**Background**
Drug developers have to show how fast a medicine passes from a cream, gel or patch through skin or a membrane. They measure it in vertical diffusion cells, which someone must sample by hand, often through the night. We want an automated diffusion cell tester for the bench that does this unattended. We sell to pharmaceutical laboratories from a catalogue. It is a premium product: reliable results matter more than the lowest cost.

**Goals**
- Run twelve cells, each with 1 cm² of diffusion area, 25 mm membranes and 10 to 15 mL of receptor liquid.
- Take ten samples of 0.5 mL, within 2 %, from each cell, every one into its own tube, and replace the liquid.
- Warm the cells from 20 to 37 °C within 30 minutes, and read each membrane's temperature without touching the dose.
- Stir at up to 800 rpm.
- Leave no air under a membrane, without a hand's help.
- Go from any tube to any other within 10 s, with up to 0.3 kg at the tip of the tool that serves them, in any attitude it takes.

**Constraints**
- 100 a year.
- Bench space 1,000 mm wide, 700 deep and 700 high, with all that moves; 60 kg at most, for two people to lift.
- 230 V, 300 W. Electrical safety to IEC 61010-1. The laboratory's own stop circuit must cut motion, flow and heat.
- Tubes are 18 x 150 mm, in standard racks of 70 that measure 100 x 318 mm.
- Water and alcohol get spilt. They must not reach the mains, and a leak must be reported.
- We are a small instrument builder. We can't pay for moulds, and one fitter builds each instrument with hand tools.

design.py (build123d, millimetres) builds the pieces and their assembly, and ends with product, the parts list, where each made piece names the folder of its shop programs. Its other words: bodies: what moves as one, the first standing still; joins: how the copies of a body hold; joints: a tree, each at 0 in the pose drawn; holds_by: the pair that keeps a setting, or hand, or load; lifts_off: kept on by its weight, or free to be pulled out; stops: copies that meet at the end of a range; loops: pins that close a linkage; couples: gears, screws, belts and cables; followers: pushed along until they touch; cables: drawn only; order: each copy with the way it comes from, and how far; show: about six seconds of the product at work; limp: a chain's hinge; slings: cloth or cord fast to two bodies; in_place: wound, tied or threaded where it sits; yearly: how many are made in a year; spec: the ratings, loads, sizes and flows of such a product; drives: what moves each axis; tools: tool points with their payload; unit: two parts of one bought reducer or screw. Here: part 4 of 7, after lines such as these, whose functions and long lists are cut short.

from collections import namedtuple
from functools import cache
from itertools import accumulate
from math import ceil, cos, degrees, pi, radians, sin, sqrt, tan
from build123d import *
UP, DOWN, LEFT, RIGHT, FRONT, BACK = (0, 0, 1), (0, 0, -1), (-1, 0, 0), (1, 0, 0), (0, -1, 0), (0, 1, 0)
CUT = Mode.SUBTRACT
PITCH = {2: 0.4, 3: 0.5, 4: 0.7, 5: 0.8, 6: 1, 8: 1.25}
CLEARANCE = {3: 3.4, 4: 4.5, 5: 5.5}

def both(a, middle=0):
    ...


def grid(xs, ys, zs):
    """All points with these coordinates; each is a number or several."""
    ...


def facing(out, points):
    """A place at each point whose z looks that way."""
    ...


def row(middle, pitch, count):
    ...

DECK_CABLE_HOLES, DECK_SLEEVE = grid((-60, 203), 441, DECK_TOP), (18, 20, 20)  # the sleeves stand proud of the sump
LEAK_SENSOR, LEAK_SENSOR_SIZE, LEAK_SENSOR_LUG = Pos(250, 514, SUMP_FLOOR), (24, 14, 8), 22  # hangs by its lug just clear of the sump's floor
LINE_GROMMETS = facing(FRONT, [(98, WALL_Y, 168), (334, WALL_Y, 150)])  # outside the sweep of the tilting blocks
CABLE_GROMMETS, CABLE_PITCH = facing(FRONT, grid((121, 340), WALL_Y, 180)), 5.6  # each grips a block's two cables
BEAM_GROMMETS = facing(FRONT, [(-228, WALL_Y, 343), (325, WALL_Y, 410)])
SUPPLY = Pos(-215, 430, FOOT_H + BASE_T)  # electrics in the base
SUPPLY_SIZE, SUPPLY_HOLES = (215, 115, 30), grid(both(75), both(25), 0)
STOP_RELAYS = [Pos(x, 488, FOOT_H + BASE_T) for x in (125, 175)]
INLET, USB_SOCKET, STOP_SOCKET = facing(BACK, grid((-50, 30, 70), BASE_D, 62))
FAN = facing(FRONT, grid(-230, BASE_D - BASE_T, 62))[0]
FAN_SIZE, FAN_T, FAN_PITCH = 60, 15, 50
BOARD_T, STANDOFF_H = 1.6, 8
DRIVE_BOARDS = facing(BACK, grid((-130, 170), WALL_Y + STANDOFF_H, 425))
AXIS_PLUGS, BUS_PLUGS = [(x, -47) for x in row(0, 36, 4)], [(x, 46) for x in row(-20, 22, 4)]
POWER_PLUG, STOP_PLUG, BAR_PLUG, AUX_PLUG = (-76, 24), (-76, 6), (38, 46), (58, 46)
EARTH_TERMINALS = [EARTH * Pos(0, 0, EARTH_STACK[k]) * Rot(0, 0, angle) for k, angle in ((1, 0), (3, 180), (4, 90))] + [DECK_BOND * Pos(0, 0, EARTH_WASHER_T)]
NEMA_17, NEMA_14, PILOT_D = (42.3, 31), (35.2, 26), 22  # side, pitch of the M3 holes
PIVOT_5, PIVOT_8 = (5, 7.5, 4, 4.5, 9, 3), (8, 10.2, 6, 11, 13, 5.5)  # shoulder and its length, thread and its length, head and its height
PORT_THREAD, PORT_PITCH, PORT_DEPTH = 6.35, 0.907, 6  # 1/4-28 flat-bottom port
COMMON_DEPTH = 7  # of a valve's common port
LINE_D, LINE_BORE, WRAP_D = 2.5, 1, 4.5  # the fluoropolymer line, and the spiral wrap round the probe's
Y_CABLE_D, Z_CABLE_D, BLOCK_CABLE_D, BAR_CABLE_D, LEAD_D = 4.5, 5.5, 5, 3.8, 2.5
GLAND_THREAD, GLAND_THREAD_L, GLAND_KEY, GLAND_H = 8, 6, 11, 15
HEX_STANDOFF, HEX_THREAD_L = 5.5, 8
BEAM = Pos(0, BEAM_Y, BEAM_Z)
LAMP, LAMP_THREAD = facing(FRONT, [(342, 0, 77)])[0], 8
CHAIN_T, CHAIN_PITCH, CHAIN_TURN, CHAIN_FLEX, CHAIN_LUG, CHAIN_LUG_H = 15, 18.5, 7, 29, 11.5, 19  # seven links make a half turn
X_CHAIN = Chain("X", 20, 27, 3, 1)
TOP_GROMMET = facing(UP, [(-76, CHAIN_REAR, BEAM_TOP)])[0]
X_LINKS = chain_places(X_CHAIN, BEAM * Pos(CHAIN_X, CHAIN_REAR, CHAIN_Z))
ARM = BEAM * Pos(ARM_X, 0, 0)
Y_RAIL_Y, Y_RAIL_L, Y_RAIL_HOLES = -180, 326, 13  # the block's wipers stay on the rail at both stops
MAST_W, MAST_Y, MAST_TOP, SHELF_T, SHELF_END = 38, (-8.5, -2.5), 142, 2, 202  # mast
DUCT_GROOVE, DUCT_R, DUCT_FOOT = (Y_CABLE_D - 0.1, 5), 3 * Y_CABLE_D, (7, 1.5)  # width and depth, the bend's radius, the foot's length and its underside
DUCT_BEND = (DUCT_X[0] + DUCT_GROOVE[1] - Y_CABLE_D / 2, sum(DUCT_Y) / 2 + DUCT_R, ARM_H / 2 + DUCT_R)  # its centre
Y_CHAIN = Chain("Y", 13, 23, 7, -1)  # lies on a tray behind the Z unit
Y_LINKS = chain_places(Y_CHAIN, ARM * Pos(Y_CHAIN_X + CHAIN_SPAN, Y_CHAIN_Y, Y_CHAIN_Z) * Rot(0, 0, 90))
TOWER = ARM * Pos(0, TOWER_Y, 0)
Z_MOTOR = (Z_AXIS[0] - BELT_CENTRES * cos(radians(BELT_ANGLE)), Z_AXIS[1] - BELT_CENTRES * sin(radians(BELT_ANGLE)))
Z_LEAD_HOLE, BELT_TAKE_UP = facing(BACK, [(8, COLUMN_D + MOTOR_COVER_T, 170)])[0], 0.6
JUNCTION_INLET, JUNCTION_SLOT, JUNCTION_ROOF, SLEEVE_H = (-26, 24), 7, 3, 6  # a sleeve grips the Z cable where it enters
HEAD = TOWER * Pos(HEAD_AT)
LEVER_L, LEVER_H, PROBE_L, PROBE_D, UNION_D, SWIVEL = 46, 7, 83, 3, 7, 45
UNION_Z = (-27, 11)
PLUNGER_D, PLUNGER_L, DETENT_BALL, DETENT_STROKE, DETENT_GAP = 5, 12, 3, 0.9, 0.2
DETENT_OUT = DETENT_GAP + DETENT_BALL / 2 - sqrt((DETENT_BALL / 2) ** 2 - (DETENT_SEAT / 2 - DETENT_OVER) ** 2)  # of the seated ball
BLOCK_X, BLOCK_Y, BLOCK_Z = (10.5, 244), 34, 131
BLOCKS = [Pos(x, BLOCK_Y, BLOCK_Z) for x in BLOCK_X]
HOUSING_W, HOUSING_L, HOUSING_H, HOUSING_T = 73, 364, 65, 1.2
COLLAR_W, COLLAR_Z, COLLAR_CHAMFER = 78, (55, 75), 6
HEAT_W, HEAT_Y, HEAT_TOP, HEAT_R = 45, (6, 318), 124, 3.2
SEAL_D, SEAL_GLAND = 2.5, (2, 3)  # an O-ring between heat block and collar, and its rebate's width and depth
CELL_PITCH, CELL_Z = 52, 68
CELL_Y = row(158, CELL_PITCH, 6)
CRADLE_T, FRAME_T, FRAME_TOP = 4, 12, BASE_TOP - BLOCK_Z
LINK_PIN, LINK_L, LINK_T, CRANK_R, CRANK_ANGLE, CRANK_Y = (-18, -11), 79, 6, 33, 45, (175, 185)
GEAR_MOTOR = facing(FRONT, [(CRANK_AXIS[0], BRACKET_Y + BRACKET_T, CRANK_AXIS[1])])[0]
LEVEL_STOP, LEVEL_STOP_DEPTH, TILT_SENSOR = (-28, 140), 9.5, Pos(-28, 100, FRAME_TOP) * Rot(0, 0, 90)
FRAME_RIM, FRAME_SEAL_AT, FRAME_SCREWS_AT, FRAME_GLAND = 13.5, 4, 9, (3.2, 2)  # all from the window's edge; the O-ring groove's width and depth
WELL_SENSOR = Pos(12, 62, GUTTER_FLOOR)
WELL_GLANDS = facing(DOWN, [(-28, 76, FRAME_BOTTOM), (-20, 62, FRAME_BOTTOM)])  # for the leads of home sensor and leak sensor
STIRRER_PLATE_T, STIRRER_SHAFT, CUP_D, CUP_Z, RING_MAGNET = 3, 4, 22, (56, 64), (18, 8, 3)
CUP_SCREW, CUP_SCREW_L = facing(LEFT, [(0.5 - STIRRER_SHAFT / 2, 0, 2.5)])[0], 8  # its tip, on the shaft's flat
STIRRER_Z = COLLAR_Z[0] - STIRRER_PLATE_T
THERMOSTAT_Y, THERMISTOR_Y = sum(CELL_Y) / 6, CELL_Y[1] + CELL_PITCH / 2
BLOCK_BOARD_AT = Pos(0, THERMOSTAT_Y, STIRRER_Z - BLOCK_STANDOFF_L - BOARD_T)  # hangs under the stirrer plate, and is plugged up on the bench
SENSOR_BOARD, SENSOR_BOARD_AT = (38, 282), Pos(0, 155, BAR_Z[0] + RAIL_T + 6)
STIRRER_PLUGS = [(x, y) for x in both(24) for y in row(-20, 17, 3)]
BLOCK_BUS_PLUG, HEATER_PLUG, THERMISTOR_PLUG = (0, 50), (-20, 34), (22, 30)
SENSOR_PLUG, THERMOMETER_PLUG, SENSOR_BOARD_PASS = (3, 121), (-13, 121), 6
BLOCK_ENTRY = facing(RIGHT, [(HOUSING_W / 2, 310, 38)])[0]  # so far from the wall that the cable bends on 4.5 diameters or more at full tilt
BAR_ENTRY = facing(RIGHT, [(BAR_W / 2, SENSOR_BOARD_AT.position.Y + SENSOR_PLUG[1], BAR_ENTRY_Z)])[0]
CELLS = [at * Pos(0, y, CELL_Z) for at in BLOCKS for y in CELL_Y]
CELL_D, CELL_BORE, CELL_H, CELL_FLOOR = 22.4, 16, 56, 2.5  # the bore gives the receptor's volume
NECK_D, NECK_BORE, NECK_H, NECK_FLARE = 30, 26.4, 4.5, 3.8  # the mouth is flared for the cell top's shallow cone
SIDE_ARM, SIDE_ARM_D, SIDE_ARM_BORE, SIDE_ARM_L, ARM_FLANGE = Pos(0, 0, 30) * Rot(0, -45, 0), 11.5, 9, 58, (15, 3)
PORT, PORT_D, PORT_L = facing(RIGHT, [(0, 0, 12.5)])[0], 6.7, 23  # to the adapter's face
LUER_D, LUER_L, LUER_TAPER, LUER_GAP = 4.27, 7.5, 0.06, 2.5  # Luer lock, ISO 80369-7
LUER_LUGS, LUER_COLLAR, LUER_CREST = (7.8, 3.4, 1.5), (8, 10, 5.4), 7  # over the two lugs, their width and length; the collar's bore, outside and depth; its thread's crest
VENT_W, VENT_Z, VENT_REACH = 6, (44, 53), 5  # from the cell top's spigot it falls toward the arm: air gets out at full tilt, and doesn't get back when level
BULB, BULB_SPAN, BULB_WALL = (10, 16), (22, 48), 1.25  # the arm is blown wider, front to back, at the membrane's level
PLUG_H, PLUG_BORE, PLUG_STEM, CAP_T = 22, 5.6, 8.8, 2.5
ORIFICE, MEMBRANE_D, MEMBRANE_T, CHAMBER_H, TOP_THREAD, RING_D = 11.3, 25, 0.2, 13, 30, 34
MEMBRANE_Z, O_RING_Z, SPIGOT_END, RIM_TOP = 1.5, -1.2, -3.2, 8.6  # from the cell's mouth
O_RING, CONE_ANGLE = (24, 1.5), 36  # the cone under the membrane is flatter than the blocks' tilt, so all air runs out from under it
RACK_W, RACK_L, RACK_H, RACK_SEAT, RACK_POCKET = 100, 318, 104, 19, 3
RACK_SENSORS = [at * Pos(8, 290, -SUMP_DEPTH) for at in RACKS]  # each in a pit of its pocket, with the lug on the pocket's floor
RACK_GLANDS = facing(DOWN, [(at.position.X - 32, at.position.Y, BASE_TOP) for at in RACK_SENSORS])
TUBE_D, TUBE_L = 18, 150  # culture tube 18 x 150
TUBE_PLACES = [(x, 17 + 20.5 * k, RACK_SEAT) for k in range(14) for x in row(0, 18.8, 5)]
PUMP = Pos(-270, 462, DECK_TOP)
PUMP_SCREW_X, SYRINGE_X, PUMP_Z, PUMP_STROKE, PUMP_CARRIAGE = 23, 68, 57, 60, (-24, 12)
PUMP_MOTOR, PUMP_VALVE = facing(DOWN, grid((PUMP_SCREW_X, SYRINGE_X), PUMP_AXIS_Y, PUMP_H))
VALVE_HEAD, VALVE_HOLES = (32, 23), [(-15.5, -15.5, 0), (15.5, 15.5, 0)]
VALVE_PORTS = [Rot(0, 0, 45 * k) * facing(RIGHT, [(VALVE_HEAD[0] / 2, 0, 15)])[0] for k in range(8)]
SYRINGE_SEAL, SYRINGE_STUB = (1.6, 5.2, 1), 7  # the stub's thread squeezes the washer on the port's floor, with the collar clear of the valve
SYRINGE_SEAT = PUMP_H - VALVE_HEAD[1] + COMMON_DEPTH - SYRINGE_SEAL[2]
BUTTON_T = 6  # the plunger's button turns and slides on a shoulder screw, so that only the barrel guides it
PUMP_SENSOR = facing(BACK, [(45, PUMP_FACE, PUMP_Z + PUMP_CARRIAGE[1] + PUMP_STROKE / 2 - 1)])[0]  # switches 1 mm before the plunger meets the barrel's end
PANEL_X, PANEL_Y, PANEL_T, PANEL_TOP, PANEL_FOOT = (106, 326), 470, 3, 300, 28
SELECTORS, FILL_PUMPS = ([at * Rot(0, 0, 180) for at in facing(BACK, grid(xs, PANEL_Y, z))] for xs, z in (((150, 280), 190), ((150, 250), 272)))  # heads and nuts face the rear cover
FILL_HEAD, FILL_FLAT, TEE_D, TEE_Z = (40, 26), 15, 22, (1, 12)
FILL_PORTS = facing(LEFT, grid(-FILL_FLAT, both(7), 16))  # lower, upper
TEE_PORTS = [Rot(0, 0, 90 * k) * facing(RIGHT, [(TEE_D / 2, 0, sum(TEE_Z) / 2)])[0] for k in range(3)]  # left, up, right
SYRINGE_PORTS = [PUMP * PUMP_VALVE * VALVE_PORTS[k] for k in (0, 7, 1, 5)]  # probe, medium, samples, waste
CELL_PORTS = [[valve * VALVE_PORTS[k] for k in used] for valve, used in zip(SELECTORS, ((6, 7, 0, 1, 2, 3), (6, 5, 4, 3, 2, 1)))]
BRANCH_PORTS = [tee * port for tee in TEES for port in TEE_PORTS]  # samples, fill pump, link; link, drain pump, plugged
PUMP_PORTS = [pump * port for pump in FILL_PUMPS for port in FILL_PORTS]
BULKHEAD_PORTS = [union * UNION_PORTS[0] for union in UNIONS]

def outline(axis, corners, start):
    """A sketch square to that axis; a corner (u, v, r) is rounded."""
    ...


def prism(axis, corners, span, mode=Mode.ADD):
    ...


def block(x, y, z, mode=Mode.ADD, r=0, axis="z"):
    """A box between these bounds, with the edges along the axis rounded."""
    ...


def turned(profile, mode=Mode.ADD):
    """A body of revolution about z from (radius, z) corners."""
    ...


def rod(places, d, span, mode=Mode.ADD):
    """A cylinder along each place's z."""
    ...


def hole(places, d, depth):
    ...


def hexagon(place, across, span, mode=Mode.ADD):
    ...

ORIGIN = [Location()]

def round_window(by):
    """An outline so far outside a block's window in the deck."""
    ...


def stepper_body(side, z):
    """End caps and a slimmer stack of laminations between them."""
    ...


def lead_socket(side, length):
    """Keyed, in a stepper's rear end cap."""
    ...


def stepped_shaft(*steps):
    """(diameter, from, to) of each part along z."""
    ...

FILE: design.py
@cache
def make_tee():
    """Its stem goes into a selector's common port."""
    with BuildPart() as tee:
        rod(ORIGIN, PORT_THREAD, (-COMMON_DEPTH, TEE_Z[0]))
        rod(ORIGIN, TEE_D, TEE_Z)
        hole(TEE_PORTS, PORT_THREAD, PORT_DEPTH)
        hole(TEE_PORTS, LINE_BORE, TEE_D / 2 - 1)
        rod(ORIGIN, 3 * LINE_BORE, both(1, sum(TEE_Z) / 2), CUT)
        rod(ORIGIN, LINE_BORE, (-COMMON_DEPTH, sum(TEE_Z) / 2), CUT)
    return tee.part


def make_plunger_body():
    r, bore = PLUNGER_D / 2, DETENT_BALL / 2 + 0.02
    with BuildPart() as body:
        turned([(0, -PLUNGER_L), (r, -PLUNGER_L), (r, 0), (bore, 0), (bore, -4), (0, -4)])
        block(both(0.4), both(r), (-PLUNGER_L, 0.8 - PLUNGER_L), CUT)
    return body.part


def make_plunger_ball():
    with BuildPart() as ball, Locations((0, 0, DETENT_OUT - DETENT_BALL / 2)):
        Sphere(DETENT_BALL / 2)
    return ball.part


def make_probe_union():
    low, high = UNION_Z
    with BuildPart() as union:
        turned([(PROBE_D / 2, low), (UNION_D / 2 - 1, low), (UNION_D / 2, low + 1), (UNION_D / 2, high), (2.5, high), (2.5, high - 7), (0.8, high - 7), (0.8, low + 12), (PROBE_D / 2, low + 12)])
    return union.part


def make_probe():
    with BuildPart() as probe:
        turned([(0.6, -PROBE_L), (PROBE_D / 2 - 0.5, -PROBE_L), (PROBE_D / 2, 0.8 - PROBE_L), (PROBE_D / 2, UNION_Z[0] + 12), (0.6, UNION_Z[0] + 12)])
    return probe.part


@cache
def make_line_nut():
    """Flangeless nut for 2.5 tube; the thread points to -z."""
    with BuildPart() as nut:
        turned([(1.3, -7), (2.5, -7), (2.5, 2), (3, 2), (3, 13), (2.6, 14), (1.3, 14)])
    return nut.part


def luer_lugs(bore, d, z):
    """Two opposite pieces of a ring."""
    with BuildPart() as lugs:
        turned([(bore / 2, z[0]), (d / 2, z[0]), (d / 2, z[1]), (bore / 2, z[1])])
        block(both(LUER_LUGS[1] / 2), both(d), z, Mode.INTERSECT)
    return lugs.part


@cache
def make_port_adapter():
    bore, d, deep = LUER_COLLAR
    with BuildPart() as adapter:
        block(both(4), both(4), (0, 8), r=1.5)
        turned([(0, 0), (bore / 2, 0), (bore / 2, -deep), (d / 2, -deep), (d / 2, 1), (0, 1)])  # lock collar
        add(luer_lugs(LUER_CREST, bore + 1, (-deep, -LUER_GAP - LUER_LUGS[2])))  # of its two-start thread, only what lies behind the cell's lugs
        with Locations((0, 0, -LUER_L / 2)):
            Cone((LUER_D - LUER_TAPER * (LUER_L - LUER_GAP)) / 2, (LUER_D + LUER_TAPER * LUER_GAP) / 2, LUER_L)
        rod(ORIGIN, 1.6, (-LUER_L, 1), CUT)
        rod(ORIGIN, 5, (1, 8), CUT)
    return adapter.part


def arm_bulb(wall):
    with BuildPart() as bulb:
        with Locations(SIDE_ARM * Pos(0, 0, sum(BULB_SPAN) / 2)):
            Box(BULB[0] + 2 * wall, BULB[1] + 2 * wall, BULB_SPAN[1] - BULB_SPAN[0] + 2 * wall)
        fillet(bulb.edges(), BULB[0] / 2 + wall - 0.2)
    return bulb.part


@cache
def make_cell():
    """13.6 mL beside the mixer, with the arm filled level with the membrane; the arm gives 1.1 mL before air can get under the membrane."""
    mouth, throat = PORT_L - LUER_GAP, LUER_D - LUER_TAPER * LUER_L
    neck, lip, (low, high), vent = CELL_H - NECK_H, CELL_H + SPIGOT_END - 0.4, VENT_Z, -NECK_BORE / 2
    with BuildPart() as cell:
        turned([(0, 0), (CELL_D / 2, 0), (CELL_D / 2, neck - NECK_FLARE), (NECK_D / 2, neck), (NECK_D / 2, CELL_H), (0, CELL_H)])
        rod([SIDE_ARM], SIDE_ARM_D, (6, SIDE_ARM_L))
        rod([SIDE_ARM], ARM_FLANGE[0], (SIDE_ARM_L - ARM_FLANGE[1], SIDE_ARM_L))
        add(arm_bulb(BULB_WALL))
        rod([PORT], PORT_D, (6, mouth))
        add(PORT * luer_lugs(PORT_D - 1, LUER_LUGS[0], (mouth - LUER_LUGS[2], mouth)))
        block((vent - 3.8, -6), both(VENT_W / 2 + BULB_WALL), (low, high + BULB_WALL), r=4, axis="x")
        turned([(0, CELL_FLOOR), (CELL_BORE / 2, CELL_FLOOR), (CELL_BORE / 2, lip - NECK_FLARE), (NECK_BORE / 2, lip), (NECK_BORE / 2, CELL_H), (0, CELL_H)], CUT)
        rod([SIDE_ARM], SIDE_ARM_BORE, (0, SIDE_ARM_L), CUT)
        add(arm_bulb(0), mode=CUT)
        prism("y", [(0, low), (0, high), (vent, high), (vent - VENT_REACH, high - VENT_REACH * tan(radians(CONE_ANGLE))), (vent - VENT_REACH, low)], both(VENT_W / 2), CUT)
        rod([PORT], throat, (0, mouth), CUT)
        with Locations(PORT * Pos(0, 0, mouth - LUER_L / 2)):
            Cone(throat / 2, LUER_D / 2, LUER_L, mode=CUT)
    return cell.part


@cache
def make_arm_snap_cap():
    """About the sampling arm's mouth."""
    r, t, bore = ARM_FLANGE[0] / 2, ARM_FLANGE[1], PLUG_STEM / 2 - 0.15
    with BuildPart() as cap:
        turned([(bore, 0), (r, 0), (r, -t), (r - 0.5, -t), (r - 0.5, -t - 0.5), (r, -t - 1.2), (r + 1.2, -t - 1.2), (r + 1.2, CAP_T, 1), (bore, CAP_T)])
    return cap.part


@cache
def make_o_ring():
    with BuildPart() as ring:
        Torus(sum(O_RING) / 2, O_RING[1] / 2)
    return ring.part


def laid_o_ring(corners, floor):
    """An O-ring, drawn as it lies on this floor round these corners."""
    path = outline("z", corners, floor + SEAL_D / 2).wire()
    with BuildPart() as seal:
        with BuildSketch(Plane(path @ 0, z_dir=path % 0)):
            Circle(SEAL_D / 2)
        sweep(path=path)
    return seal.part


@cache
def make_collar_seal():
    r = SEAL_D / 2
    return laid_o_ring([(x, y, HEAT_R + r) for x, y in ((-HEAT_W / 2 - r, HEAT_Y[0] - r), (HEAT_W / 2 + r, HEAT_Y[0] - r), (HEAT_W / 2 + r, HEAT_Y[1] + r), (-HEAT_W / 2 - r, HEAT_Y[1] + r))], COLLAR_Z[1] - SEAL_GLAND[1])


@cache
def make_frame_seal():
    return laid_o_ring(round_window(FRAME_SEAL_AT), FRAME_TOP - FRAME_GLAND[1])


@cache
def make_membrane():
    return stepped_shaft((MEMBRANE_D, 0, MEMBRANE_T))


@cache
def make_stirrer_motor():
    with BuildPart() as motor:
        turned([(0, -19), (13, -19), (14, -18), (14, 0), (5, 0), (5, 1.5), (2.05, 1.5), (2.05, -12), (0, -12)])
        hole([Pos(0, y, 0) for y in both(9.5)], 3, 4)
    return motor.part


@cache
def make_stirrer_shaft():
    tip = CUP_Z[1] - 2 - STIRRER_Z
    with BuildPart() as shaft:
        rod(ORIGIN, STIRRER_SHAFT, (-11.9, tip))
        block((-STIRRER_SHAFT, CUP_SCREW.position.X), both(STIRRER_SHAFT), (3, tip), CUT)
    return shaft.part


@cache
def make_heater():
    with BuildPart() as foil:
        block(both(HEAT_W / 2 - 0.5), (HEAT_Y[0] + 10.5, HEAT_Y[1] - 10.5), (-0.5, 0), r=3)
        block(both(17), both(10, THERMOSTAT_Y), (-0.5, 0), CUT, r=3)
        hole([Pos(0, THERMISTOR_Y, 0)], 12, 0.5)
    return foil.part


@cache
def make_thermostat():
    with BuildPart() as thermostat:
        block(both(16), both(5), (0, 0.8), r=4)
        rod(ORIGIN, 16, (0, 11))
        for x in both(4.5):
            block(both(0.4, x), both(3.15), (11, 20))
        rod([Pos(x, 0, 0) for x in both(12)], CLEARANCE[3], (0, 0.8), CUT)
    return thermostat.part


@cache
def make_thermistor():
    with BuildPart() as sensor:
        rod(ORIGIN, 4, (-8, 0))
        hexagon(Location(), 7, (0, 5))
    return sensor.part


@cache
def make_thermopile():
    return stepped_shaft((9.1, -3, 0), (8.2, -13, 0))


@cache
def make_thumb_screw():
    """From its tip."""
    with BuildPart() as screw:
        turned([(0, 0), (1.6, 0), (2, 0.4), (2, 22), (4, 22), (4, 26), (6, 26), (6, 33), (5, 34), (0, 34)])
    return screw.part


@cache
def make_rack():
    w, band, top = RACK_W / 2, (12, 27.5), RACK_H - 2.5
    with BuildPart() as rack:
        block(both(w - 2.5), (0, RACK_L), (0, band[0]), r=3.5)
        block(both(w - 4.5), (2, RACK_L - 2), (0, band[0]), CUT, r=2)
        block(both(w), (0, RACK_L), (band[0], RACK_H), r=3, axis="y")
        block(both(w + 0.5), (-0.8, RACK_L + 0.8), band, r=1)
        block(both(w - 4.5), (2, RACK_L - 2), (band[0] - 1, RACK_SEAT - 2), CUT, r=2)
        block(both(w - 2), (3, RACK_L - 3), (RACK_SEAT, 45), CUT)  # floor, middle shelf and top
        block(both(w - 2), (3, RACK_L - 3), (47, top), CUT)
        for y in ((14, 152), (166, RACK_L - 14)):  # side windows
            block(both(w + 1), y, (50, RACK_H - 12), CUT, r=5, axis="x")
        rod([Pos(p) for p in TUBE_PLACES], TUBE_D + 0.3, (1, RACK_H), CUT)
        rod([Pos(x, 27.25 + 41 * k, RACK_SEAT) for k in range(7) for x in row(0, 18.8, 4)], 6, (-3, 1), CUT)  # drilled between the tubes, to let a spill down
        block(both(37), (-1, RACK_L + 1), (67, 81), CUT, r=3, axis="y")  # finger window, hood and label field
        prism("x", [(0, 87), (0, 84.5), (-10, 80.5), (-10, 78), (-12.5, 78), (-12.5, 82.5)], both(39.5))
        for x in (-39.5, 37.5):
            prism("x", [(0, 85), (0, 74), (-11, 79.5), (-11, 81.5)], (x, x + 2))
        block(both(38.5), (-1, 0.6), (band[1], 54), CUT, r=2, axis="y")
        block(both(32), (-1, 1.2), (band[1] + 1.5, 53), CUT, r=2, axis="y")
        for tip in (61, 65):  # raised chevrons point the way in
            prism("y", [(0, tip), (-4, tip - 4), (-4, tip - 5.5), (0, tip - 1.5), (4, tip - 5.5), (4, tip - 4)], (-0.4, 1))
    return rack.part


@cache
def make_tube():
    r, wall = TUBE_D / 2, 1
    with BuildPart() as tube:
        with BuildSketch(Plane.XZ):
            with BuildLine():
                RadiusArc((0, 0), (r, r), -r)
                Polyline((r, r), (r, TUBE_L), (r - wall, TUBE_L), (r - wall, r))
                RadiusArc((r - wall, r), (0, wall), r - wall)
                Line((0, wall), (0, 0))
            make_face()
        revolve(axis=Axis.Z)
    return tube.part


@cache
def make_valve():
    """Eight 1/4-28 ports round the head and a common one in its face."""
    d, high = VALVE_HEAD
    with BuildPart() as valve:
        stepper_body(NEMA_17[0], (-52, 0))
        lead_socket(NEMA_17[0], 52)
        rod(ORIGIN, d, (0, high))
        hole([Pos(0, 0, high)], PORT_THREAD, COMMON_DEPTH)
        hole(VALVE_PORTS, PORT_THREAD, PORT_DEPTH)
        hole([Pos(p) for p in VALVE_HOLES], 3, 5)
    return valve.part


@cache
def make_fill_pump():
    d, high = FILL_HEAD
    with BuildPart() as pump:
        stepper_body(NEMA_17[0], (-46, -5))
        lead_socket(NEMA_17[0], 46)
        block(both(31), both(22), (-5, 0), r=6)
        turned([(0, 0), (d / 2, 0), (d / 2, high, 4), (0, high)])
        block((-d, -FILL_FLAT), both(d), (6, high), CUT)
        hole(FILL_PORTS, PORT_THREAD, PORT_DEPTH)
        hole([Pos(x, 0, 0) for x in both(27)], 3, 5)
    return pump.part


def make_syringe_barrel():
    """5 mL over the stroke; about its collar's face."""
    with BuildPart() as barrel:
        turned([(0.8, SYRINGE_STUB), (PORT_THREAD / 2, SYRINGE_STUB), (PORT_THREAD / 2, 0), (7.5, 0), (7.5, -8), (7, -8), (7, -80), (5.15, -80), (5.15, -10), (0.8, -10)][::-1])
    return barrel.part


def make_syringe_plunger():
    """About the screw in its button."""
    tip = SYRINGE_SEAT - SYRINGE_STUB - 10 - PUMP_STROKE / 2 - PUMP_Z
    with BuildPart() as plunger:
        add(stepped_shaft((5, 0, tip), (10.2, tip - 8, tip)))
        block(both(5), both(BUTTON_T / 2), both(5))
        rod(facing(BACK, [(0, 0, 0)]), PIVOT_5[0] + 0.05, both(BUTTON_T / 2), CUT)
    return plunger.part


# Words for the product's description
BLACK, WHITE, PALE, BLACK_ANODISED, BLACKENED = "#1e1d1c paint", "#e6e8e8 paint", "#e2e4e7 anodised aluminium", "#18181a anodised aluminium", "blackened steel"
X_GUIDE = "profile rail miniature 15, 680 long, with two standard carriages, 4.61 kN"
Y_GUIDE = f"profile rail and carriage miniature 12, long, {Y_RAIL_L} long, tapped M4 from below, 3.72 kN"
Z_GUIDE = "profile rail and carriage miniature 9, long, 200 long, 2.55 kN"
PUMP_GUIDE = "profile rail and carriage miniature 9, long, 100 long, 2.55 kN"
X_STEPPER = "NEMA 17 stepper motor 42 x 40, 0.42 N m, 1.7 A, with encoder"
Y_STEPPER = "lead screw stepper motor NEMA 17 x 34, 0.26 N m, 1.3 A, with encoder, screw 8 x 10 lead, PTFE-coated, with nut"
Z_STEPPER = "NEMA 14 stepper motor 35 x 34, 0.18 N m, 1 A, with encoder"
PUMP_STEPPER = "lead screw stepper motor NEMA 17 x 40, 0.42 N m, 1.7 A, with encoder, Tr8 x 2, with nut"
TILT_STEPPER = "NEMA 17 stepper motor with encoder and self-locking worm gearbox 40:1, 3 N m, 1.7 A"
STIRRER = "brushless motor 28 x 19, 24 V 4 W, 10 mN m, with Hall sensors and driver"
X_SCREW_SET = "lead screw 10 x 20 lead, 617 of thread, ends turned, with anti-backlash nut"
Z_SCREW_SET = "lead screw Tr8 x 2, 203 of thread, ends turned, with thread-mount nut"
PULLEY = "GT2 timing pulley for 6 mm belt, 16 teeth, bore 5, with one set screw"
X_DRAG_CHAIN, Y_DRAG_CHAIN = (f"drag chain {CHAIN_T} x {chain.height}, pitch {CHAIN_PITCH}, {chain.links} links, end brackets with strain relief" for chain in (X_CHAIN, Y_CHAIN))
SMALL_BEARING, SMALL_BUSH, SMALL_PIVOT = "ball bearing MR95-ZZ, 5 x 9 x 3", "flanged plain bush 5 x 7 x 5, flange 11, plastic", "shoulder screw 5 x 7.5, M4, thread lock"
Y_END_BEARING = "ball bearing MR85-ZZ, 5 x 8 x 2.5"
HOME_SENSOR, END_SENSOR = (f"inductive home switch 23 x 8 x 8, potted, IP67, senses at its {side}, 2.5 mm on steel, 24 V, NPN" for side in ("face", "end"))
WET_SENSOR = "leak sensor 24 x 14 x 8 with mounting lug, potted, 24 V, NPN"
BALL_PLUNGER = "ball plunger M5 x 12, slot, steel, heavy spring, 19 to 27 N, thread lock"
LINE_NUT, SYRINGE = "flangeless tube nut PEEK, M5, with ferrule", "glass syringe 5 mL, 60 stroke, PTFE seal, 1/4-28"


def made(folder, material, finish, **more):
    return {"folder": folder, "material": material, "finish": finish, **more}


def bought(what, material, finish, grams, threads=(), **more):
    return {"bought": what, "material": material, "finish": finish, "grams": grams, **({"threads": threads} if threads else {}), **more}


def standard(screws, finish="stainless steel"):
    return {"bought": f"{screws.standard} M{screws.d}x{screws.length}", "finish": finish}


def male(d, pitch, start, end, outside=True):
    """A thread between two points, or two heights on the piece's z."""
    start, end = (p if isinstance(p, tuple) else (0, 0, p) for p in (start, end))
    return [{"male": outside, "d": d, "pitch": pitch, "from": start, "to": end}]


def female(d, pitch, start, end):
    return male(d, pitch, start, end, False)


def holes(d, pitch, places, depth):
    return [female(d, pitch, tuple(at.position), tuple((at * Pos(0, 0, -depth)).position))[0] for at in places]


def tapped(d, points, depth):
    return holes(d, PITCH[d], [Pos(p) for p in points], -depth)


def ports(places):
    return holes(PORT_THREAD, PORT_PITCH, places, PORT_DEPTH)


def block_threads(rail):
    return tapped(3, grid(both(rail.along / 2), both(rail.across / 2), rail.top), -rail.deep)


def motor_threads(nema):
    return tapped(3, grid(both(nema[1] / 2), both(nema[1] / 2), 0), -5)


def hex_standoff(length, grams):
    return bought(f"hexagon standoff M3 x {length}, female-female, 5.5 across flats, brass", "brass", "brass", grams, female(3, PITCH[3], 0, HEX_THREAD_L) + female(3, PITCH[3], length, length - HEX_THREAD_L))


def strain_relief(relief, grams, kind="strain relief bushing"):
    return bought(f"{kind}, hole {relief.hole} x {relief.flats}, round cord {relief.cord}", "pa6", "black plastic", grams)


def each(name, count=1, which=0):
    """The copies of a piece; which: 0 for those of the first block, 1 for the second."""
    return [f"{name}-{which * count + k + 1}" for k in range(count)]


def pairs(these, those, how):
    """Joins copies one to one, or as many to each as it comes to."""
    return [[a, those[k * len(those) // len(these)], how] for k, a in enumerate(these)]


def put(copies, way, travel, *more):
    """A step of assembly; with more ways and travels, a path from the place outward."""
    if more:
        return {"put": copies, "path": [[v * far for v in to] for to, far in zip((way, *more[::2]), (travel, *more[1::2]))]}
    return {"put": copies, "from": way, "travel": travel}


def straight_in(copies, places, travel, *more):
    """Each copy along its own place's z."""
    return [put([copy], [round(v, 4) for v in at.z_axis.direction], travel, *more) for copy, at in zip(copies, places)]


def aside(copies, *by):
    """Carriages and nuts are run off their place for a step."""
    return {"aside": {copy: by for copy in copies}}


def group(name, first, steps, *way):
    """Built aside on its first copy, then put in."""
    return [{"group": name, "steps": [{"put": first}, *steps]}, put([f"@{name}"], *way)]


def point(frame, x, y, z):
    return [round(v, 2) for v in (frame * Pos(x, y, z)).position]


ARM_WAY = (-sqrt(0.5), 0, sqrt(0.5))
CRANK_WAY = (cos(radians(CRANK_ANGLE)), 0, sin(radians(CRANK_ANGLE)))


def tilt_module(b):
    return group(f"tilt module {b + 1}", each("Tilt frame", 1, b), [
        put(each("Hinge base", 2, b), UP, 20), put(each("Hinge screw", 4, b), UP, 20),
        put(each("Level stop screw", 1, b), UP, 25), put(each("Level stop nut", 1, b), UP, 12),  # set from above, with the block tilted
        put(each("Tilt home sensor", 1, b), UP, 10), put(each("Tilt sensor screw", 1, b), UP, 12), put(each("Well leak sensor", 1, b), UP, 12), put(each("Well sensor screw", 1, b), UP, 12),
        put(each("Well gland", 2, b), DOWN, 8), put(each("Well drain pipe", 1, b), DOWN, 8), put(each("Link boot", 1, b), UP, 10), put(each("Tilt frame seal", 1, b), UP, 5),
        put(each("Tilt bracket", 1, b), DOWN, 20), put(each("Tilt bracket screw", 2, b), DOWN, 12),
        put(each("Tilt gear motor", 1, b) + each("Tilt output shaft", 1, b), BACK, 25), put(each("Gear motor screw", 4, b), FRONT, 12),
        put(each("Crank", 1, b), FRONT, 15), put(each("Crank set screw", 1, b), CRANK_WAY, 12),
        *[step for k, way in enumerate((BACK, FRONT)) for step in (
            *group(f"hinge lug {2 * b + k + 1}", [each("Hinge lug", 2, b)[k]], [put([each("Hinge bush", 2, b)[k]], (0, -way[1], 0), 12)], UP, 25),
            put([each("Hinge shoulder screw", 2, b)[k]], way, 25))],
        *group(f"link {b + 1}", each("Link", 1, b), [put(each("Link bush", 2, b), BACK, 10), put(each("Link lug", 1, b), BACK, 10), put(each("Lug shoulder screw", 1, b), FRONT, 15)], UP, 95),
        put(each("Crank shoulder screw", 1, b), FRONT, 15),
        put(each("Cradle", 1, b), UP, 20),
    ], DOWN, 40)


def cell_block(b):
    return [
        put(each("Block housing", 1, b), UP, 20), put(each("Lug screw", 6, b), UP, 15), put(each("Block cable bushing", 1, b), RIGHT, 10),
        *group(f"heat block {b + 1}", each("Heat block", 1, b), [
            put(each("Foil heater", 1, b), DOWN, 10), put(each("Thermal cut-out", 1, b), DOWN, 10), put(each("Cut-out screw", 2, b), DOWN, 10), put(each("Block thermistor", 1, b), DOWN, 12),
            put(each("Collar seal", 1, b), DOWN, 35), put(each("Collar", 1, b), DOWN, 40), put(each("Heat block screw", 4, b), DOWN, 20),
            *group(f"stirrers {b + 1}", each("Stirrer plate", 1, b), [
                put(each("Stirrer motor", 6, b) + each("Stirrer shaft", 6, b), DOWN, 15), put(each("Stirrer motor screw", 12, b), UP, 10),
                put(each("Magnet cup", 6, b), UP, 10), put(each("Cup set screw", 6, b), LEFT, 12), put(each("Drive magnet", 6, b), UP, 8), put(each("Thermistor lead bush", 1, b), UP, 8),
                put(each("Block board standoff", 4, b), DOWN, 10), put(each("Block standoff screw", 4, b), UP, 10)], DOWN, 25),
            # all leads are plugged in from the open sides; the bus cable is long enough to be plugged with the block lying beside its housing
            put(each("Stirrer plate screw", 4, b), DOWN, 12), put(each("Block board", 1, b), DOWN, 20), put(each("Block board screw", 4, b), DOWN, 10)], UP, 65),
        put(each("Collar screw", 6, b)[:3], LEFT, 10), put(each("Collar screw", 6, b)[3:], RIGHT, 10),
    ]


def cells_and_bar(b):
    return [
        put(each("Cell", 6, b), UP, 60),
        *[put([adapter], RIGHT, 10) | {"turn": {"at": point(cell * PORT, 0, 0, PORT_L), "axis": RIGHT, "angle": 90}} for adapter, cell in zip(each("Port adapter", 6, b), CELLS[6 * b:])],
        put(each("Port line nut", 6, b), RIGHT, 10), put(each("Line marker", 6, b), RIGHT, 10),
        *[step for mixer, magnet in zip(each("Mixer", 6, b), each("Mixer magnet", 6, b)) for step in group(mixer.lower(), [mixer], [put([magnet], RIGHT, 20)], UP, 60)],
        *[step for top, ring in zip(each("Cell top", 6, b), each("Cell O-ring", 6, b)) for step in group(top.lower(), [top], [put([ring], DOWN, 6)], UP, 10)],
        put(each("Membrane", 6, b), UP, 10),
        *[step for chamber, key in zip(each("Dosage chamber", 6, b), each("Chamber key", 6, b)) for step in group(chamber.lower(), [chamber], [put([key], BACK, 6)], UP, 10)],
        put(each("Clamp ring", 6, b), UP, 15),
        put(each("Arm snap cap", 6, b), ARM_WAY, 8), put(each("Guide plug", 6, b), ARM_WAY, 12),
        *group(f"infrared bar {b + 1}", each("Sensor rail", 1, b), [
            put(each("Bar post", 2, b), DOWN, 10), put(each("Bar post screw", 2, b), UP, 16), put(each("Sensor board spacer", 6, b), UP, 10),
            *group(f"sensor board {b + 1}", each("Sensor board", 1, b), [put(each("Thermopile", 6, b), DOWN, 10)], UP, 20), put(each("Sensor board screw", 6, b), UP, 15),
            *group(f"bar cover {b + 1}", each("Bar cover", 1, b), [put(each("Bar standoff", 2, b), UP, 22)], UP, 30), put(each("Bar cover screw", 2, b), DOWN, 15),
            # the leads are plugged with the cover held beside the board; their slack is drawn out as it closes, and the bushings go in last
            put(each("Bar cable bushing", 1, b), RIGHT, 10), put(each("Thermometer bushing", 1, b), BACK, 10)], UP, 25),
        put(each("Thumb screw", 1, b), RIGHT, 22),
    ]


# Cables and lines
CHAINS = {X_CHAIN: X_LINKS, Y_CHAIN: Y_LINKS}
CHAIN_BODIES = {chain: [fixed, *[f"{chain.axis} chain link {n}" for n in range(1, chain.links + 1)], f"{chain.axis} carriage"] for chain, fixed in ((X_CHAIN, "frame"), (Y_CHAIN, "X carriage"))}
JACKET, GREY, RED, BLUE, BROWN, EARTH_CORE, CLEAR = "black rubber", "grey plastic", "red plastic", "blue plastic", "brown plastic", "#8fb03a plastic", "clear"
LEFT_BOARD, RIGHT_BOARD = DRIVE_BOARDS


def way(body, frame, *points):
    return [[body, point(frame, *p)] for p in points]


def still(*points):
    return way("frame", Location(), *points)


def cable(d, finish, *ways):
    return {"d": d, "finish": finish, "through": [stop for part in ways for stop in part]}


def plugged(on, plug, body="frame", rise=16, beside=0):
    """Straight up out of a socket on a board."""
    return way(body, on, *[(plug[0], plug[1] + beside, BOARD_T + z) for z in (2, rise)])


def terminal(k):
    """Down into the supply's terminals: three plus, three minus, earth, neutral, live."""
    return way("frame", SUPPLY, *[(SUPPLY_SIZE[0] / 2 - 8.5, row(0, 9.5, 9)[k], z) for z in (36, 17)])


def down_deck(k, x, y):
    return way("frame", Pos(DECK_CABLE_HOLES[k]), (x, y, 25), (x, y, -25))


def through(grommet, x=0, y=0, sense=1):
    return way("frame", grommet, *[(x, y, z) for z in (-9, 7)[::sense]])


def in_nut(port, deep=8):
    """Straight into the nut in a valve's port."""
    return way("frame", port, (0, 0, 18), (0, 0, deep))


def bow(centre, start, onward, quarters=1):
    """Points round a bend; start and onward are its radii at the beginning and a quarter turn on."""
    return [tuple(Vector(centre) + Vector(start) * cos(radians(a)) + Vector(onward) * sin(radians(a))) for a in range(0, 90 * quarters + 1, 30)]


def in_chain(chain, y, z):
    return [stop for body, link in zip(CHAIN_BODIES[chain], CHAINS[chain]) for stop in way(body, link, (CHAIN_PITCH / 2, y, z))]


def to_arm(x, y, z):
    """Up through the top cover, and along the X chain."""
    return through(BEAM * TOP_GROMMET, x, y) + in_chain(X_CHAIN, y, z)


def gantry_cables():
    z_socket, (x, y, z), r = (Z_MOTOR[0], Z_MOTOR[1] + 17, 162.5), DUCT_BEND, DUCT_R
    loop = (way("Y carriage", TOWER, (-26, 41, 133), (-41, 41, 122.5), (-64, 34, 105), (-84, 16, 83), (-90, -2, 64), (-81, -18, 59), (-61, -26, 71), (-32, -24, 97), (-2, -19, 123), (28, -14, 143), (50, -6, 146), (69, 16, 137))
            + way("swivel", HEAD, (-2, -3, 39), (0, 0, 28)))
    return [
        cable(4, JACKET, plugged(LEFT_BOARD, AXIS_PLUGS[0]), still((-194, 450, 460), (-224, 446, 372)), through(BEAM_GROMMETS[0], 0, -2),
              still((-240, 393, 334), (-270, 391, 331.5), (-332, 388, 331.5), (-349.5, 384, 338))),
        cable(LEAD_D, GREY, plugged(LEFT_BOARD, AXIS_PLUGS[0], beside=1), still((-196, 444, 458), (-226, 440, 372)), through(BEAM_GROMMETS[0], 0, 3), still((-231, 400, 354), (-241, 401, 357))),
        cable(Y_CABLE_D, JACKET, plugged(LEFT_BOARD, AXIS_PLUGS[2]), still((-104, 452, 475), (-80, 456, 490)), to_arm(2, 2.8, 7),
              way("X carriage", ARM, *bow((4, 9.5, 153), (0, 14.7, 0), (-14.7, 0, 0), 2), *bow((x - r - 1, y - r, 138.5), (0, 0, r + 1), (r + 1, 0, 0)), *grid(x, y - r, (125, 100, 70, 40)),
                  *bow(DUCT_BEND, (0, -r, 0), (0, 0, -r)), *bow((x, 18, 35.5), (0, 0, -22), (0, 22, 0)), *bow((x / 2, 42.5, 48), (x / 2, -2, 0), (0, 0, 20), 2), (0, 45, 41))),
        cable(LEAD_D, GREY, plugged(LEFT_BOARD, AXIS_PLUGS[2], beside=1), still((-106, 457, 476), (-83, 458, 491)), to_arm(-2.3, 4, 13),
              way("X carriage", ARM, *bow((4, 11.5, 159), (0, 11.5, 0), (-11.5, 0, 0), 2), *bow((10.4, -0.5, 149), (0, 0, 10), (10, 0, 0)), (20.4, -3.5, 138), *grid(MAST_W / 2 + LEAD_D / 2, sum(MAST_Y) / 2, (127, 116, 104)),
                  (21.8, -5.5, 84), (23.2, -5.5, 66))),
        # the Z cable and the probe line turn from the X chain into the Y chain, the cable on the outside of its bend; the line's loop pays out the Z stroke
        cable(Z_CABLE_D, JACKET, plugged(LEFT_BOARD, AXIS_PLUGS[3]), still((-75, 448, 484)), to_arm(2, -2.8, 7),
              way("X carriage", ARM, *bow((2, 14.4, 160), (0, 15.4, -7), (-17, 0, 0), 2), (14, -0.5, 169.5), (29, 1.5, 176), *bow((44.5, 20.5, 180), (0, -18, 0), (18, 0, 0))[:-1]), in_chain(Y_CHAIN, -2.5, Y_CHAIN.height / 2),
              way("Y carriage", TOWER, (-23.5, 64, 180), (-23.7, 55.5, 177.9), (-24.5, 49, 171.5), (-27, 45, 162), (-32, 40.5, 153), (-38, 33, 142), (-41.5, 25, 125), (-37, 23, 103), (-28.5, 24, 84), *grid(*JUNCTION_INLET, (73, 64, 54)))),
        cable(3.5, GREY, way("Y carriage", TOWER, *bow((-13, JUNCTION_INLET[1], 54), (-13, 0, 0), (0, 0, -13), 2), (0, 24.5, 70), (1, 30, 110), (2, 45, 140), (2.4, 47, 155), z_socket)),  # its cores go on in a sleeve
        cable(LEAD_D, GREY, way("Y carriage", TOWER, (23, 55.5, 184), (13, 57, 182)), way("Y carriage", TOWER * Z_LEAD_HOLE, (0, 0, 4), (0, 0, -4)), way("Y carriage", TOWER, (7, 45.7, 165), (6, *z_socket[1:]))),
        cable(LINE_D, CLEAR, in_nut(SYRINGE_PORTS[0])[::-1], still((-120, 484, 380), (-84, 466, 478)), to_arm(-2.8, 0, 13),
              way("X carriage", ARM, *bow((2, 15.5, 163), (0, 11.5, -4), (-12, 0, 0), 2), (13, 4.2, 169.5), (28, 6, 176), *bow((44.5, 20.5, 180), (0, -13, 0), (12.5, 0, 0))[:-1]), in_chain(Y_CHAIN, 3, Y_CHAIN.height / 2),
              way("Y carriage", TOWER, (-18.5, 66, 180), (-19.7, 54, 176), (-20.4, 44, 164), *grid(-21.1, 41, (152, 146, 141))), loop, way("swivel", HEAD, (0, 0, UNION_Z[1] + 8))),
        cable(WRAP_D, "#e4e6dc plastic", loop),
        cable(LEAD_D, GREY, plugged(RIGHT_BOARD, AUX_PLUG), still((245, 448, 386), (316, 436, 408)), through(BEAM_GROMMETS[1]), still((330, 390, 424), (341, 376, 450)), way("frame", BEAM * LAMP, (0, 0, -15))),
    ]


def base_cables():
    tabs = [way("frame", INLET, (x, -13, -45), (x, -13, -30)) for x in (-7, 0, 7)]
    ring = [way("frame", at, (16, 0, 2.2), (28, 0, 5)) for at in EARTH_TERMINALS]
    mains = [cable(2.6, BROWN, terminal(8)[::-1], still((-95, 478, 68)), tabs[0]), cable(2.6, BLUE, terminal(7)[::-1], still((-85, 466, 68)), tabs[2]),
             cable(2.6, EARTH_CORE, ring[0], still((-24, 478, 45), (-42, 482, 70)), tabs[1]), cable(2.6, EARTH_CORE, ring[1], still((-97, 468, 40), (-103, 452, 58)), terminal(6)),
             cable(2.6, EARTH_CORE, ring[2], still((-76, 520, 40), (-72, 524, 85), (-62, 512, 104)), ring[3][::-1])]
    approach = ([(-200, 452, 380), (-90, 445, 215)], [(100, 452, 380), (180, 446, 335), (198, 441, 250)])
    under = ((-85, 428, 80), (170, 432, 70))
    to_relay = ([(-20, 464, 80), (60, 467, 80), *bow((115, 467, 64), (0, 0, 16), (16, 0, 0))], [(192, 457, 76)])
    return mains + [
        *[cable(3, colour, plugged(on, POWER_PLUG, beside=2 * pole), still(*[(x + 3 * pole, y, z) for x, y, z in approach[k]]), down_deck(k, 2 * pole, -6), still((under[k][0], under[k][1] - 3 * pole, under[k][2]), (-106, 415 - 14 * pole, 58)),
                terminal(k + 3 * (pole < 0))) for k, on in enumerate(DRIVE_BOARDS) for pole, colour in ((1, RED), (-1, JACKET))],
        *[cable(5, GREY, plugged(on, STOP_PLUG, rise=22), still(*[(x, y + 8, z + 18) for x, y, z in approach[k]]), down_deck(k, 0, 6), still(*to_relay[k]), way("frame", STOP_RELAYS[k], (6, -21, 40), (6, -21, 23)))
          for k, on in enumerate(DRIVE_BOARDS)],
        cable(7, GREY, way("frame", STOP_RELAYS[0], (0, 21, 23)), still(*bow((150, 509, 46), (-25, 0, 0), (0, 0, 25), 2)), way("frame", STOP_RELAYS[1], (0, 21, 23))),  # both loops pass both relays
        cable(4, GREY, way("frame", STOP_RELAYS[0], (-10, -21, 23)), still(*bow((101, 467, 48), (14, 0, 0), (0, 0, 14)), *bow((101, 498, 62), (0, -31, 0), (-31, 0, 0))[1:]), way("frame", STOP_SOCKET, (0, 0, -21))),  # the coils
        cable(4, JACKET, plugged(LEFT_BOARD, BUS_PLUGS[1]), still((-150, 450, 355), (-75, 443, 215)), down_deck(0, 6, 0), still((-20, 455, 66)), way("frame", USB_SOCKET, (0, 0, -42), (0, 0, -21))),
        cable(2.5, JACKET, plugged(LEFT_BOARD, AUX_PLUG), still((-70, 446, 355)), down_deck(0, -6, 0), still((-110, 470, 92), (-190, 512, 88)), way("frame", FAN, (27, 14, FAN_T))),
        *[cable(LEAD_D, GREY, way("frame", sensor, (-11, 0, 4), (-17, 0, 6.5), (-25, 0, 9.5), (-30.5, 0, 6.5)), way("frame", gland, *grid(0, 0, (-GLAND_THREAD_L - 1, 4, GLAND_H, GLAND_H + 4))),
                still((gland.position.X + 16, 334, 85), (-66, 380 - 4 * k, 82), (-42, 421 - 3 * k, 86)), down_deck(0, 1.3 - 2.6 * k, 0)[::-1], still((-62 - 4 * k, 446, 355)),
                plugged(LEFT_BOARD, AUX_PLUG, beside=5 * k - 2.5)[::-1]) for k, (sensor, gland) in enumerate(zip(RACK_SENSORS, RACK_GLANDS))],
        cable(5, JACKET, plugged(LEFT_BOARD, BUS_PLUGS[3]), still((-95, 456, 376), (8, 460, 372), (100, 456, 376)), plugged(RIGHT_BOARD, BUS_PLUGS[0])[::-1]),
    ]

def pump_cables():
    def onto(unit, length, *over):
        """Down into the socket at the top of a motor on the valve panel."""
        return still(*over) + way("frame", unit, (0, 34, 4.5 - length), (0, 19, 4.5 - length))

    def line(start, end, *between):
        """From nut to nut."""
        return cable(LINE_D, CLEAR, in_nut(start)[::-1], still(*between), in_nut(end))

    return [
        cable(4, JACKET, plugged(LEFT_BOARD, AXIS_PLUGS[1]), still((-160, 458, 462), (-235, 456, 392)), way("frame", PUMP * PUMP_MOTOR, (0, 33, -37), (0, 19, -35.5))),
        cable(2.5, GREY, plugged(LEFT_BOARD, AXIS_PLUGS[1], beside=1), still((-150, 452, 455), (-160, 452, 340), (-163, 458, 262), (-176, 469, 232)), way("frame", PUMP * PUMP_SENSOR, (25, 0, 4.2), (11, 0, 4.2))),
        cable(4, JACKET, plugged(LEFT_BOARD, BUS_PLUGS[0]), way("frame", PUMP * PUMP_VALVE, (4, 38, -47.5), (0, 19, -47.5))),
        cable(4, JACKET, plugged(RIGHT_BOARD, AXIS_PLUGS[1]), onto(FILL_PUMPS[0], 46, (154, 462, 455), (150, 464, 375), (150, 434, 330))),
        cable(4, JACKET, plugged(RIGHT_BOARD, AXIS_PLUGS[3]), onto(FILL_PUMPS[1], 46, (227, 462, 455), (248, 448, 375), (250, 432, 330))),
        cable(4, JACKET, plugged(RIGHT_BOARD, BUS_PLUGS[1]), onto(SELECTORS[0], 52, (146, 444, 358), (176, 426, 320), (180, 422.5, 256), (160, 422.5, 238))),
        cable(4, JACKET, plugged(RIGHT_BOARD, BUS_PLUGS[2]), onto(SELECTORS[1], 52, (182, 442, 362), (262, 422, 340), (282, 422.5, 290))),
        cable(2.5, GREY, plugged(RIGHT_BOARD, AXIS_PLUGS[1], beside=1), still((162, 456, 452), (200, 470, 345), (213, 478, 290), (215, 479, 190), (222, 496, 148)), way("frame", LEAK_SENSOR, (-25, 0, 6), (-11, 0, 4))),
        line(PUMP_PORTS[1], BULKHEAD_PORTS[2], (198, 492, 280), (222, 508, 278), (280, 512, 268), (315, 507, 261)),  # medium in
        line(PUMP_PORTS[0], BRANCH_PORTS[1], (195, 490, 258), (189, 498, 247), (160, 499.5, 238)),
        line(BRANCH_PORTS[2], BRANCH_PORTS[3], (215, 502, 184)),
        line(BRANCH_PORTS[4], PUMP_PORTS[2], (286, 499.5, 236), (298, 495, 250), (295, 488, 262)),
        line(PUMP_PORTS[3], BULKHEAD_PORTS[3], (298, 490, 280), (315, 502, 283)),  # waste out
        line(SYRINGE_PORTS[1], BULKHEAD_PORTS[1], (-160, 522, 314), (-100, 505, 290), (8, 500, 270), (110, 518, 250), (280, 520, 238), (315, 508, 236)),  # the syringe's medium in
        line(SYRINGE_PORTS[2], BRANCH_PORTS[0], (-164, 466, 312), (-100, 474, 288), (8, 486, 240), (92, 499, 196)),  # samples
        line(SYRINGE_PORTS[3], BULKHEAD_PORTS[0], (-231, 526, 308), (-222, 528, 292), (-170, 520, 280), (8, 502, 256), (110, 522, 230), (280, 520, 214), (315, 508, 212)),  # the syringe's waste out
    ]


# How far each cell's line hangs out to the right, and how high
LINE_LOOPS = ([(162, 168), (122, 187), (121, 181), (119, 203), (120, 199), (106, 192)], [(114, 201), (119, 199), (122, 198), (121, 189), (117, 161), (108, 172)])
BAR_CABLES = ([(60, 285, 155), (83, 300, 131)], [(64, 285, 161), (87, 300, 140)])
BLOCK_CABLES = ([(116, 378, 168), (96, 355, 160)], [(336, 379, 173), (325, 359, 168)])  # each swings in one free bow from the wall to its block


def round_selector(b, k):
    """A cell's line goes from the wall past the panel's edge, and round the selector's head to its port."""
    side, middle, entry = 2 * b - 1, SELECTORS[b].position, (LINE_GROMMETS[b] * Rot(0, 0, 60 * k - 90) * Pos(3, 0, 0)).position
    port, reach = 45 * k - 90, (46, 0, 0, 46, 49, 52)[k]
    angles = [-52, -74] if k == 0 else [*range(5, port - 25, 35), port - 16] if reach else []
    return still(*grid(entry.X, (PANEL_Y - 16, PANEL_Y + 6), entry.Z), *[(middle.X + side * reach * cos(radians(a)), CELL_PORTS[b][k].position.Y, middle.Z + reach * sin(radians(a))) for a in angles],
                 tuple((CELL_PORTS[b][k] * Pos(0, 0, 25)).position)) + in_nut(CELL_PORTS[b][k])[1:]


def to_stirrer(plug, y):
    """From above its plug, along the motors, to the one at y."""
    side, start = plug[0] / abs(plug[0]), plug[1] + BLOCK_BOARD_AT.position.Y
    onward = 1 if y > start else -1
    along = [(18.5 * side, start + 14 * onward, 43 - abs(y - start) / 25), (18.5 * side, y - 20 * onward, 40)] if abs(y - start) > 40 else []
    return [*along, (17.5 * side, y - 7 * onward, 37), (13.5 * side, y, 38)]


def block_cables(b):
    on, body, board, grommet = BLOCKS[b], f"block {b + 1}", DRIVE_BOARDS[b], CABLE_GROMMETS[b]
    inside, x, wall_x = on * BLOCK_BOARD_AT, BLOCK_X[b], grommet.position.X
    motor = on * GEAR_MOTOR
    behind = ([(-80, 456, 330), (8, 458, 262), (92, 441, 250), (116, 437, 222)], [(230, 456, 350), (328, 441, 262), (338, 437, 222)])[b]
    entry = [way("frame", grommet, *bow((0, 15, -8), (0, 0, y - 15), (0, y - 15, 0)), *grid(0, y, (-1, 6))) for y in both(CABLE_PITCH / 2)]
    tab = [(side, THERMOSTAT_Y, HOUSING_H - 19) for side in both(4.5)]
    glands = [way("frame", on * at, *grid(0, 0, (-GLAND_THREAD_L - 1, 4, GLAND_H, GLAND_H + 4))) for at in WELL_GLANDS]
    lines = []
    for k, (y, (reach, z)) in enumerate(zip(CELL_Y, LINE_LOOPS[b])):
        hang, wall = min(y + BLOCK_Y + 55, 352), LINE_GROMMETS[b].position
        lines.append(cable(LINE_D, CLEAR, way(body, on * Pos(0, y, CELL_Z) * PORT, *[(0, 0, PORT_L + out) for out in (20, 36)]), way(body, on, (min(0.45 * reach + 42, 96), y + 8, 0.4 * z - 5)),
                           still((x + reach, hang, z), ((x + reach + wall.X) / 2 + 2, (hang + 404) / 2, 0.4 * z + 0.6 * wall.Z)), through(LINE_GROMMETS[b] * Rot(0, 0, 60 * k - 90), 3, 0, -1), round_selector(b, k)))
    return lines + [
        cable(BLOCK_CABLE_D, JACKET, plugged(board, BUS_PLUGS[2 + b]), still(*behind), entry[0], still(*BLOCK_CABLES[b]), way(body, on * BLOCK_ENTRY, *grid(0, 0, (14, 5, -2, -9))),
              way(body, on, (8, 310, 33), (-15, 302, 26), (-27, 280, 19), *bow((0, 252, 12), (-28, 0, 2), (0, -26, 0), 2), *bow((5, 318, 10), (22, 0, 0), (0, 22, -1), 2), (-17, 296, 12), (-18.5, 274, 21), (-20.5, 256, 29), (-20.5, 240, 38), (-17, 228, 43.5),
                  *bow((-10.5, 219, 29), (0, 0, 15.2), (10.5, -11, 0))[:-1]),
              plugged(inside, BLOCK_BUS_PLUG, body, 17)[::-1]),  # its service loop lies on the housing's floor
        cable(BAR_CABLE_D, JACKET, plugged(board, BAR_PLUG), still(*[(u, v - 6, w) for u, v, w in behind]), entry[1], still((wall_x - 1, 392, 187), (wall_x - 2, 378, 203)),
              way(body, on, *BAR_CABLES[b][::-1]), way(body, on * BAR_ENTRY, *grid(0, 0, (13, 4, -8))), way(body, on * SENSOR_BOARD_AT, (SENSOR_PLUG[0] + 3, SENSOR_PLUG[1], 4))),
        cable(5, JACKET, plugged(RIGHT_BOARD, AXIS_PLUGS[2 * b]), still((126 + 64 * b, 460, 450), (196 + 12 * b, 446, 260)), down_deck(1, 12 * b - 6, 0), still((175 + 110 * b, 400, 70)),
              way("frame", motor, (108, 4, -60), (100, 0, -26), (83.5, 0, -22))),
        cable(LEAD_D, GREY, way("frame", on * TILT_SENSOR, (-11, 0, 4), (-16, 0, 4), (-21.7, 0, 1.6)), glands[0], way("frame", on, (-22, 84, -56), (10, 112, -58)), way("frame", motor, (60, 14, 44), (90, 12, 16), (97, 9, -8), (83.5, 8, -18))),
        cable(LEAD_D, GREY, way("frame", on * WELL_SENSOR, (-11, 0, 4), (-17, 0, 6.5), (-25, 0, 9), (-30.5, 0, 5.5)), glands[1], way("frame", on, (-28, 68, -56), (-50, 100, -62), (-54, 300, -60)), still((197 - 60 * (1 - b), 424, 76)),
              down_deck(1, 3 * b - 1.5, 0)[::-1], still((201 + 3 * b, 451, 260), (214 + 3 * b, 462, 450)), plugged(RIGHT_BOARD, AXIS_PLUGS[3], beside=2 * b - 1)[::-1]),
        *[cable(LEAD_D, GREY, plugged(inside, plug, body, 14), way(body, on, *to_stirrer(plug, y))) for plug, y in zip(STIRRER_PLUGS, CELL_Y)],
        cable(1.8, RED, plugged(inside, HEATER_PLUG, body, beside=2), way(body, on, (-21, 186, 39), (-18, 172, 38), (-10, 161, 35), (-5, 158, 39), tab[0])),
        cable(1.8, RED, way(body, on, tab[1], (6, 158.5, 39), (12, 161, 38), (15, 164, 44), (15, 165, 51), (16, 166, 58), (18, 169, HOUSING_H - 0.5))),
        cable(1.8, JACKET, plugged(inside, HEATER_PLUG, body, beside=-2), way(body, on, (-22, 182, 35), (-21, 166, 37), (-16, 153, 44), (-15, 151, 52), (-16, 150, 58), (-18, 147, HOUSING_H - 0.5))),
        cable(2, GREY, plugged(inside, THERMISTOR_PLUG, body, 12), way(body, on, (18, 178, 29), (14, 140, 28), (10, 114, 30), (3, 107, 39), (0, THERMISTOR_Y, 51), (0, THERMISTOR_Y, HOUSING_H - 4.5))),
    ]


# Each bar's thermometer: the cell that it lies in, and its lead's way there
THERMOMETERS = ((2, [(-14, 307, 154), (-20, 305, 138), (-32, 296, 118), (-50, 260, 88), (-62, 205, 72), (-72, 150, 84), (-74, 124, 116), (-66, 121, 142)]),
                (5, [(-13.5, 307, 184), (-19, 305.5, 199), (-33, 302, 205), (-51, 298, 195), (-63, 296, 169), (-73, 276, 139), (-83, 264, 113), (-79, 260, 95), (-65, 260, 87), (-49, 263, 98), (-50, 268, 118), (-64, 270, 140)]))
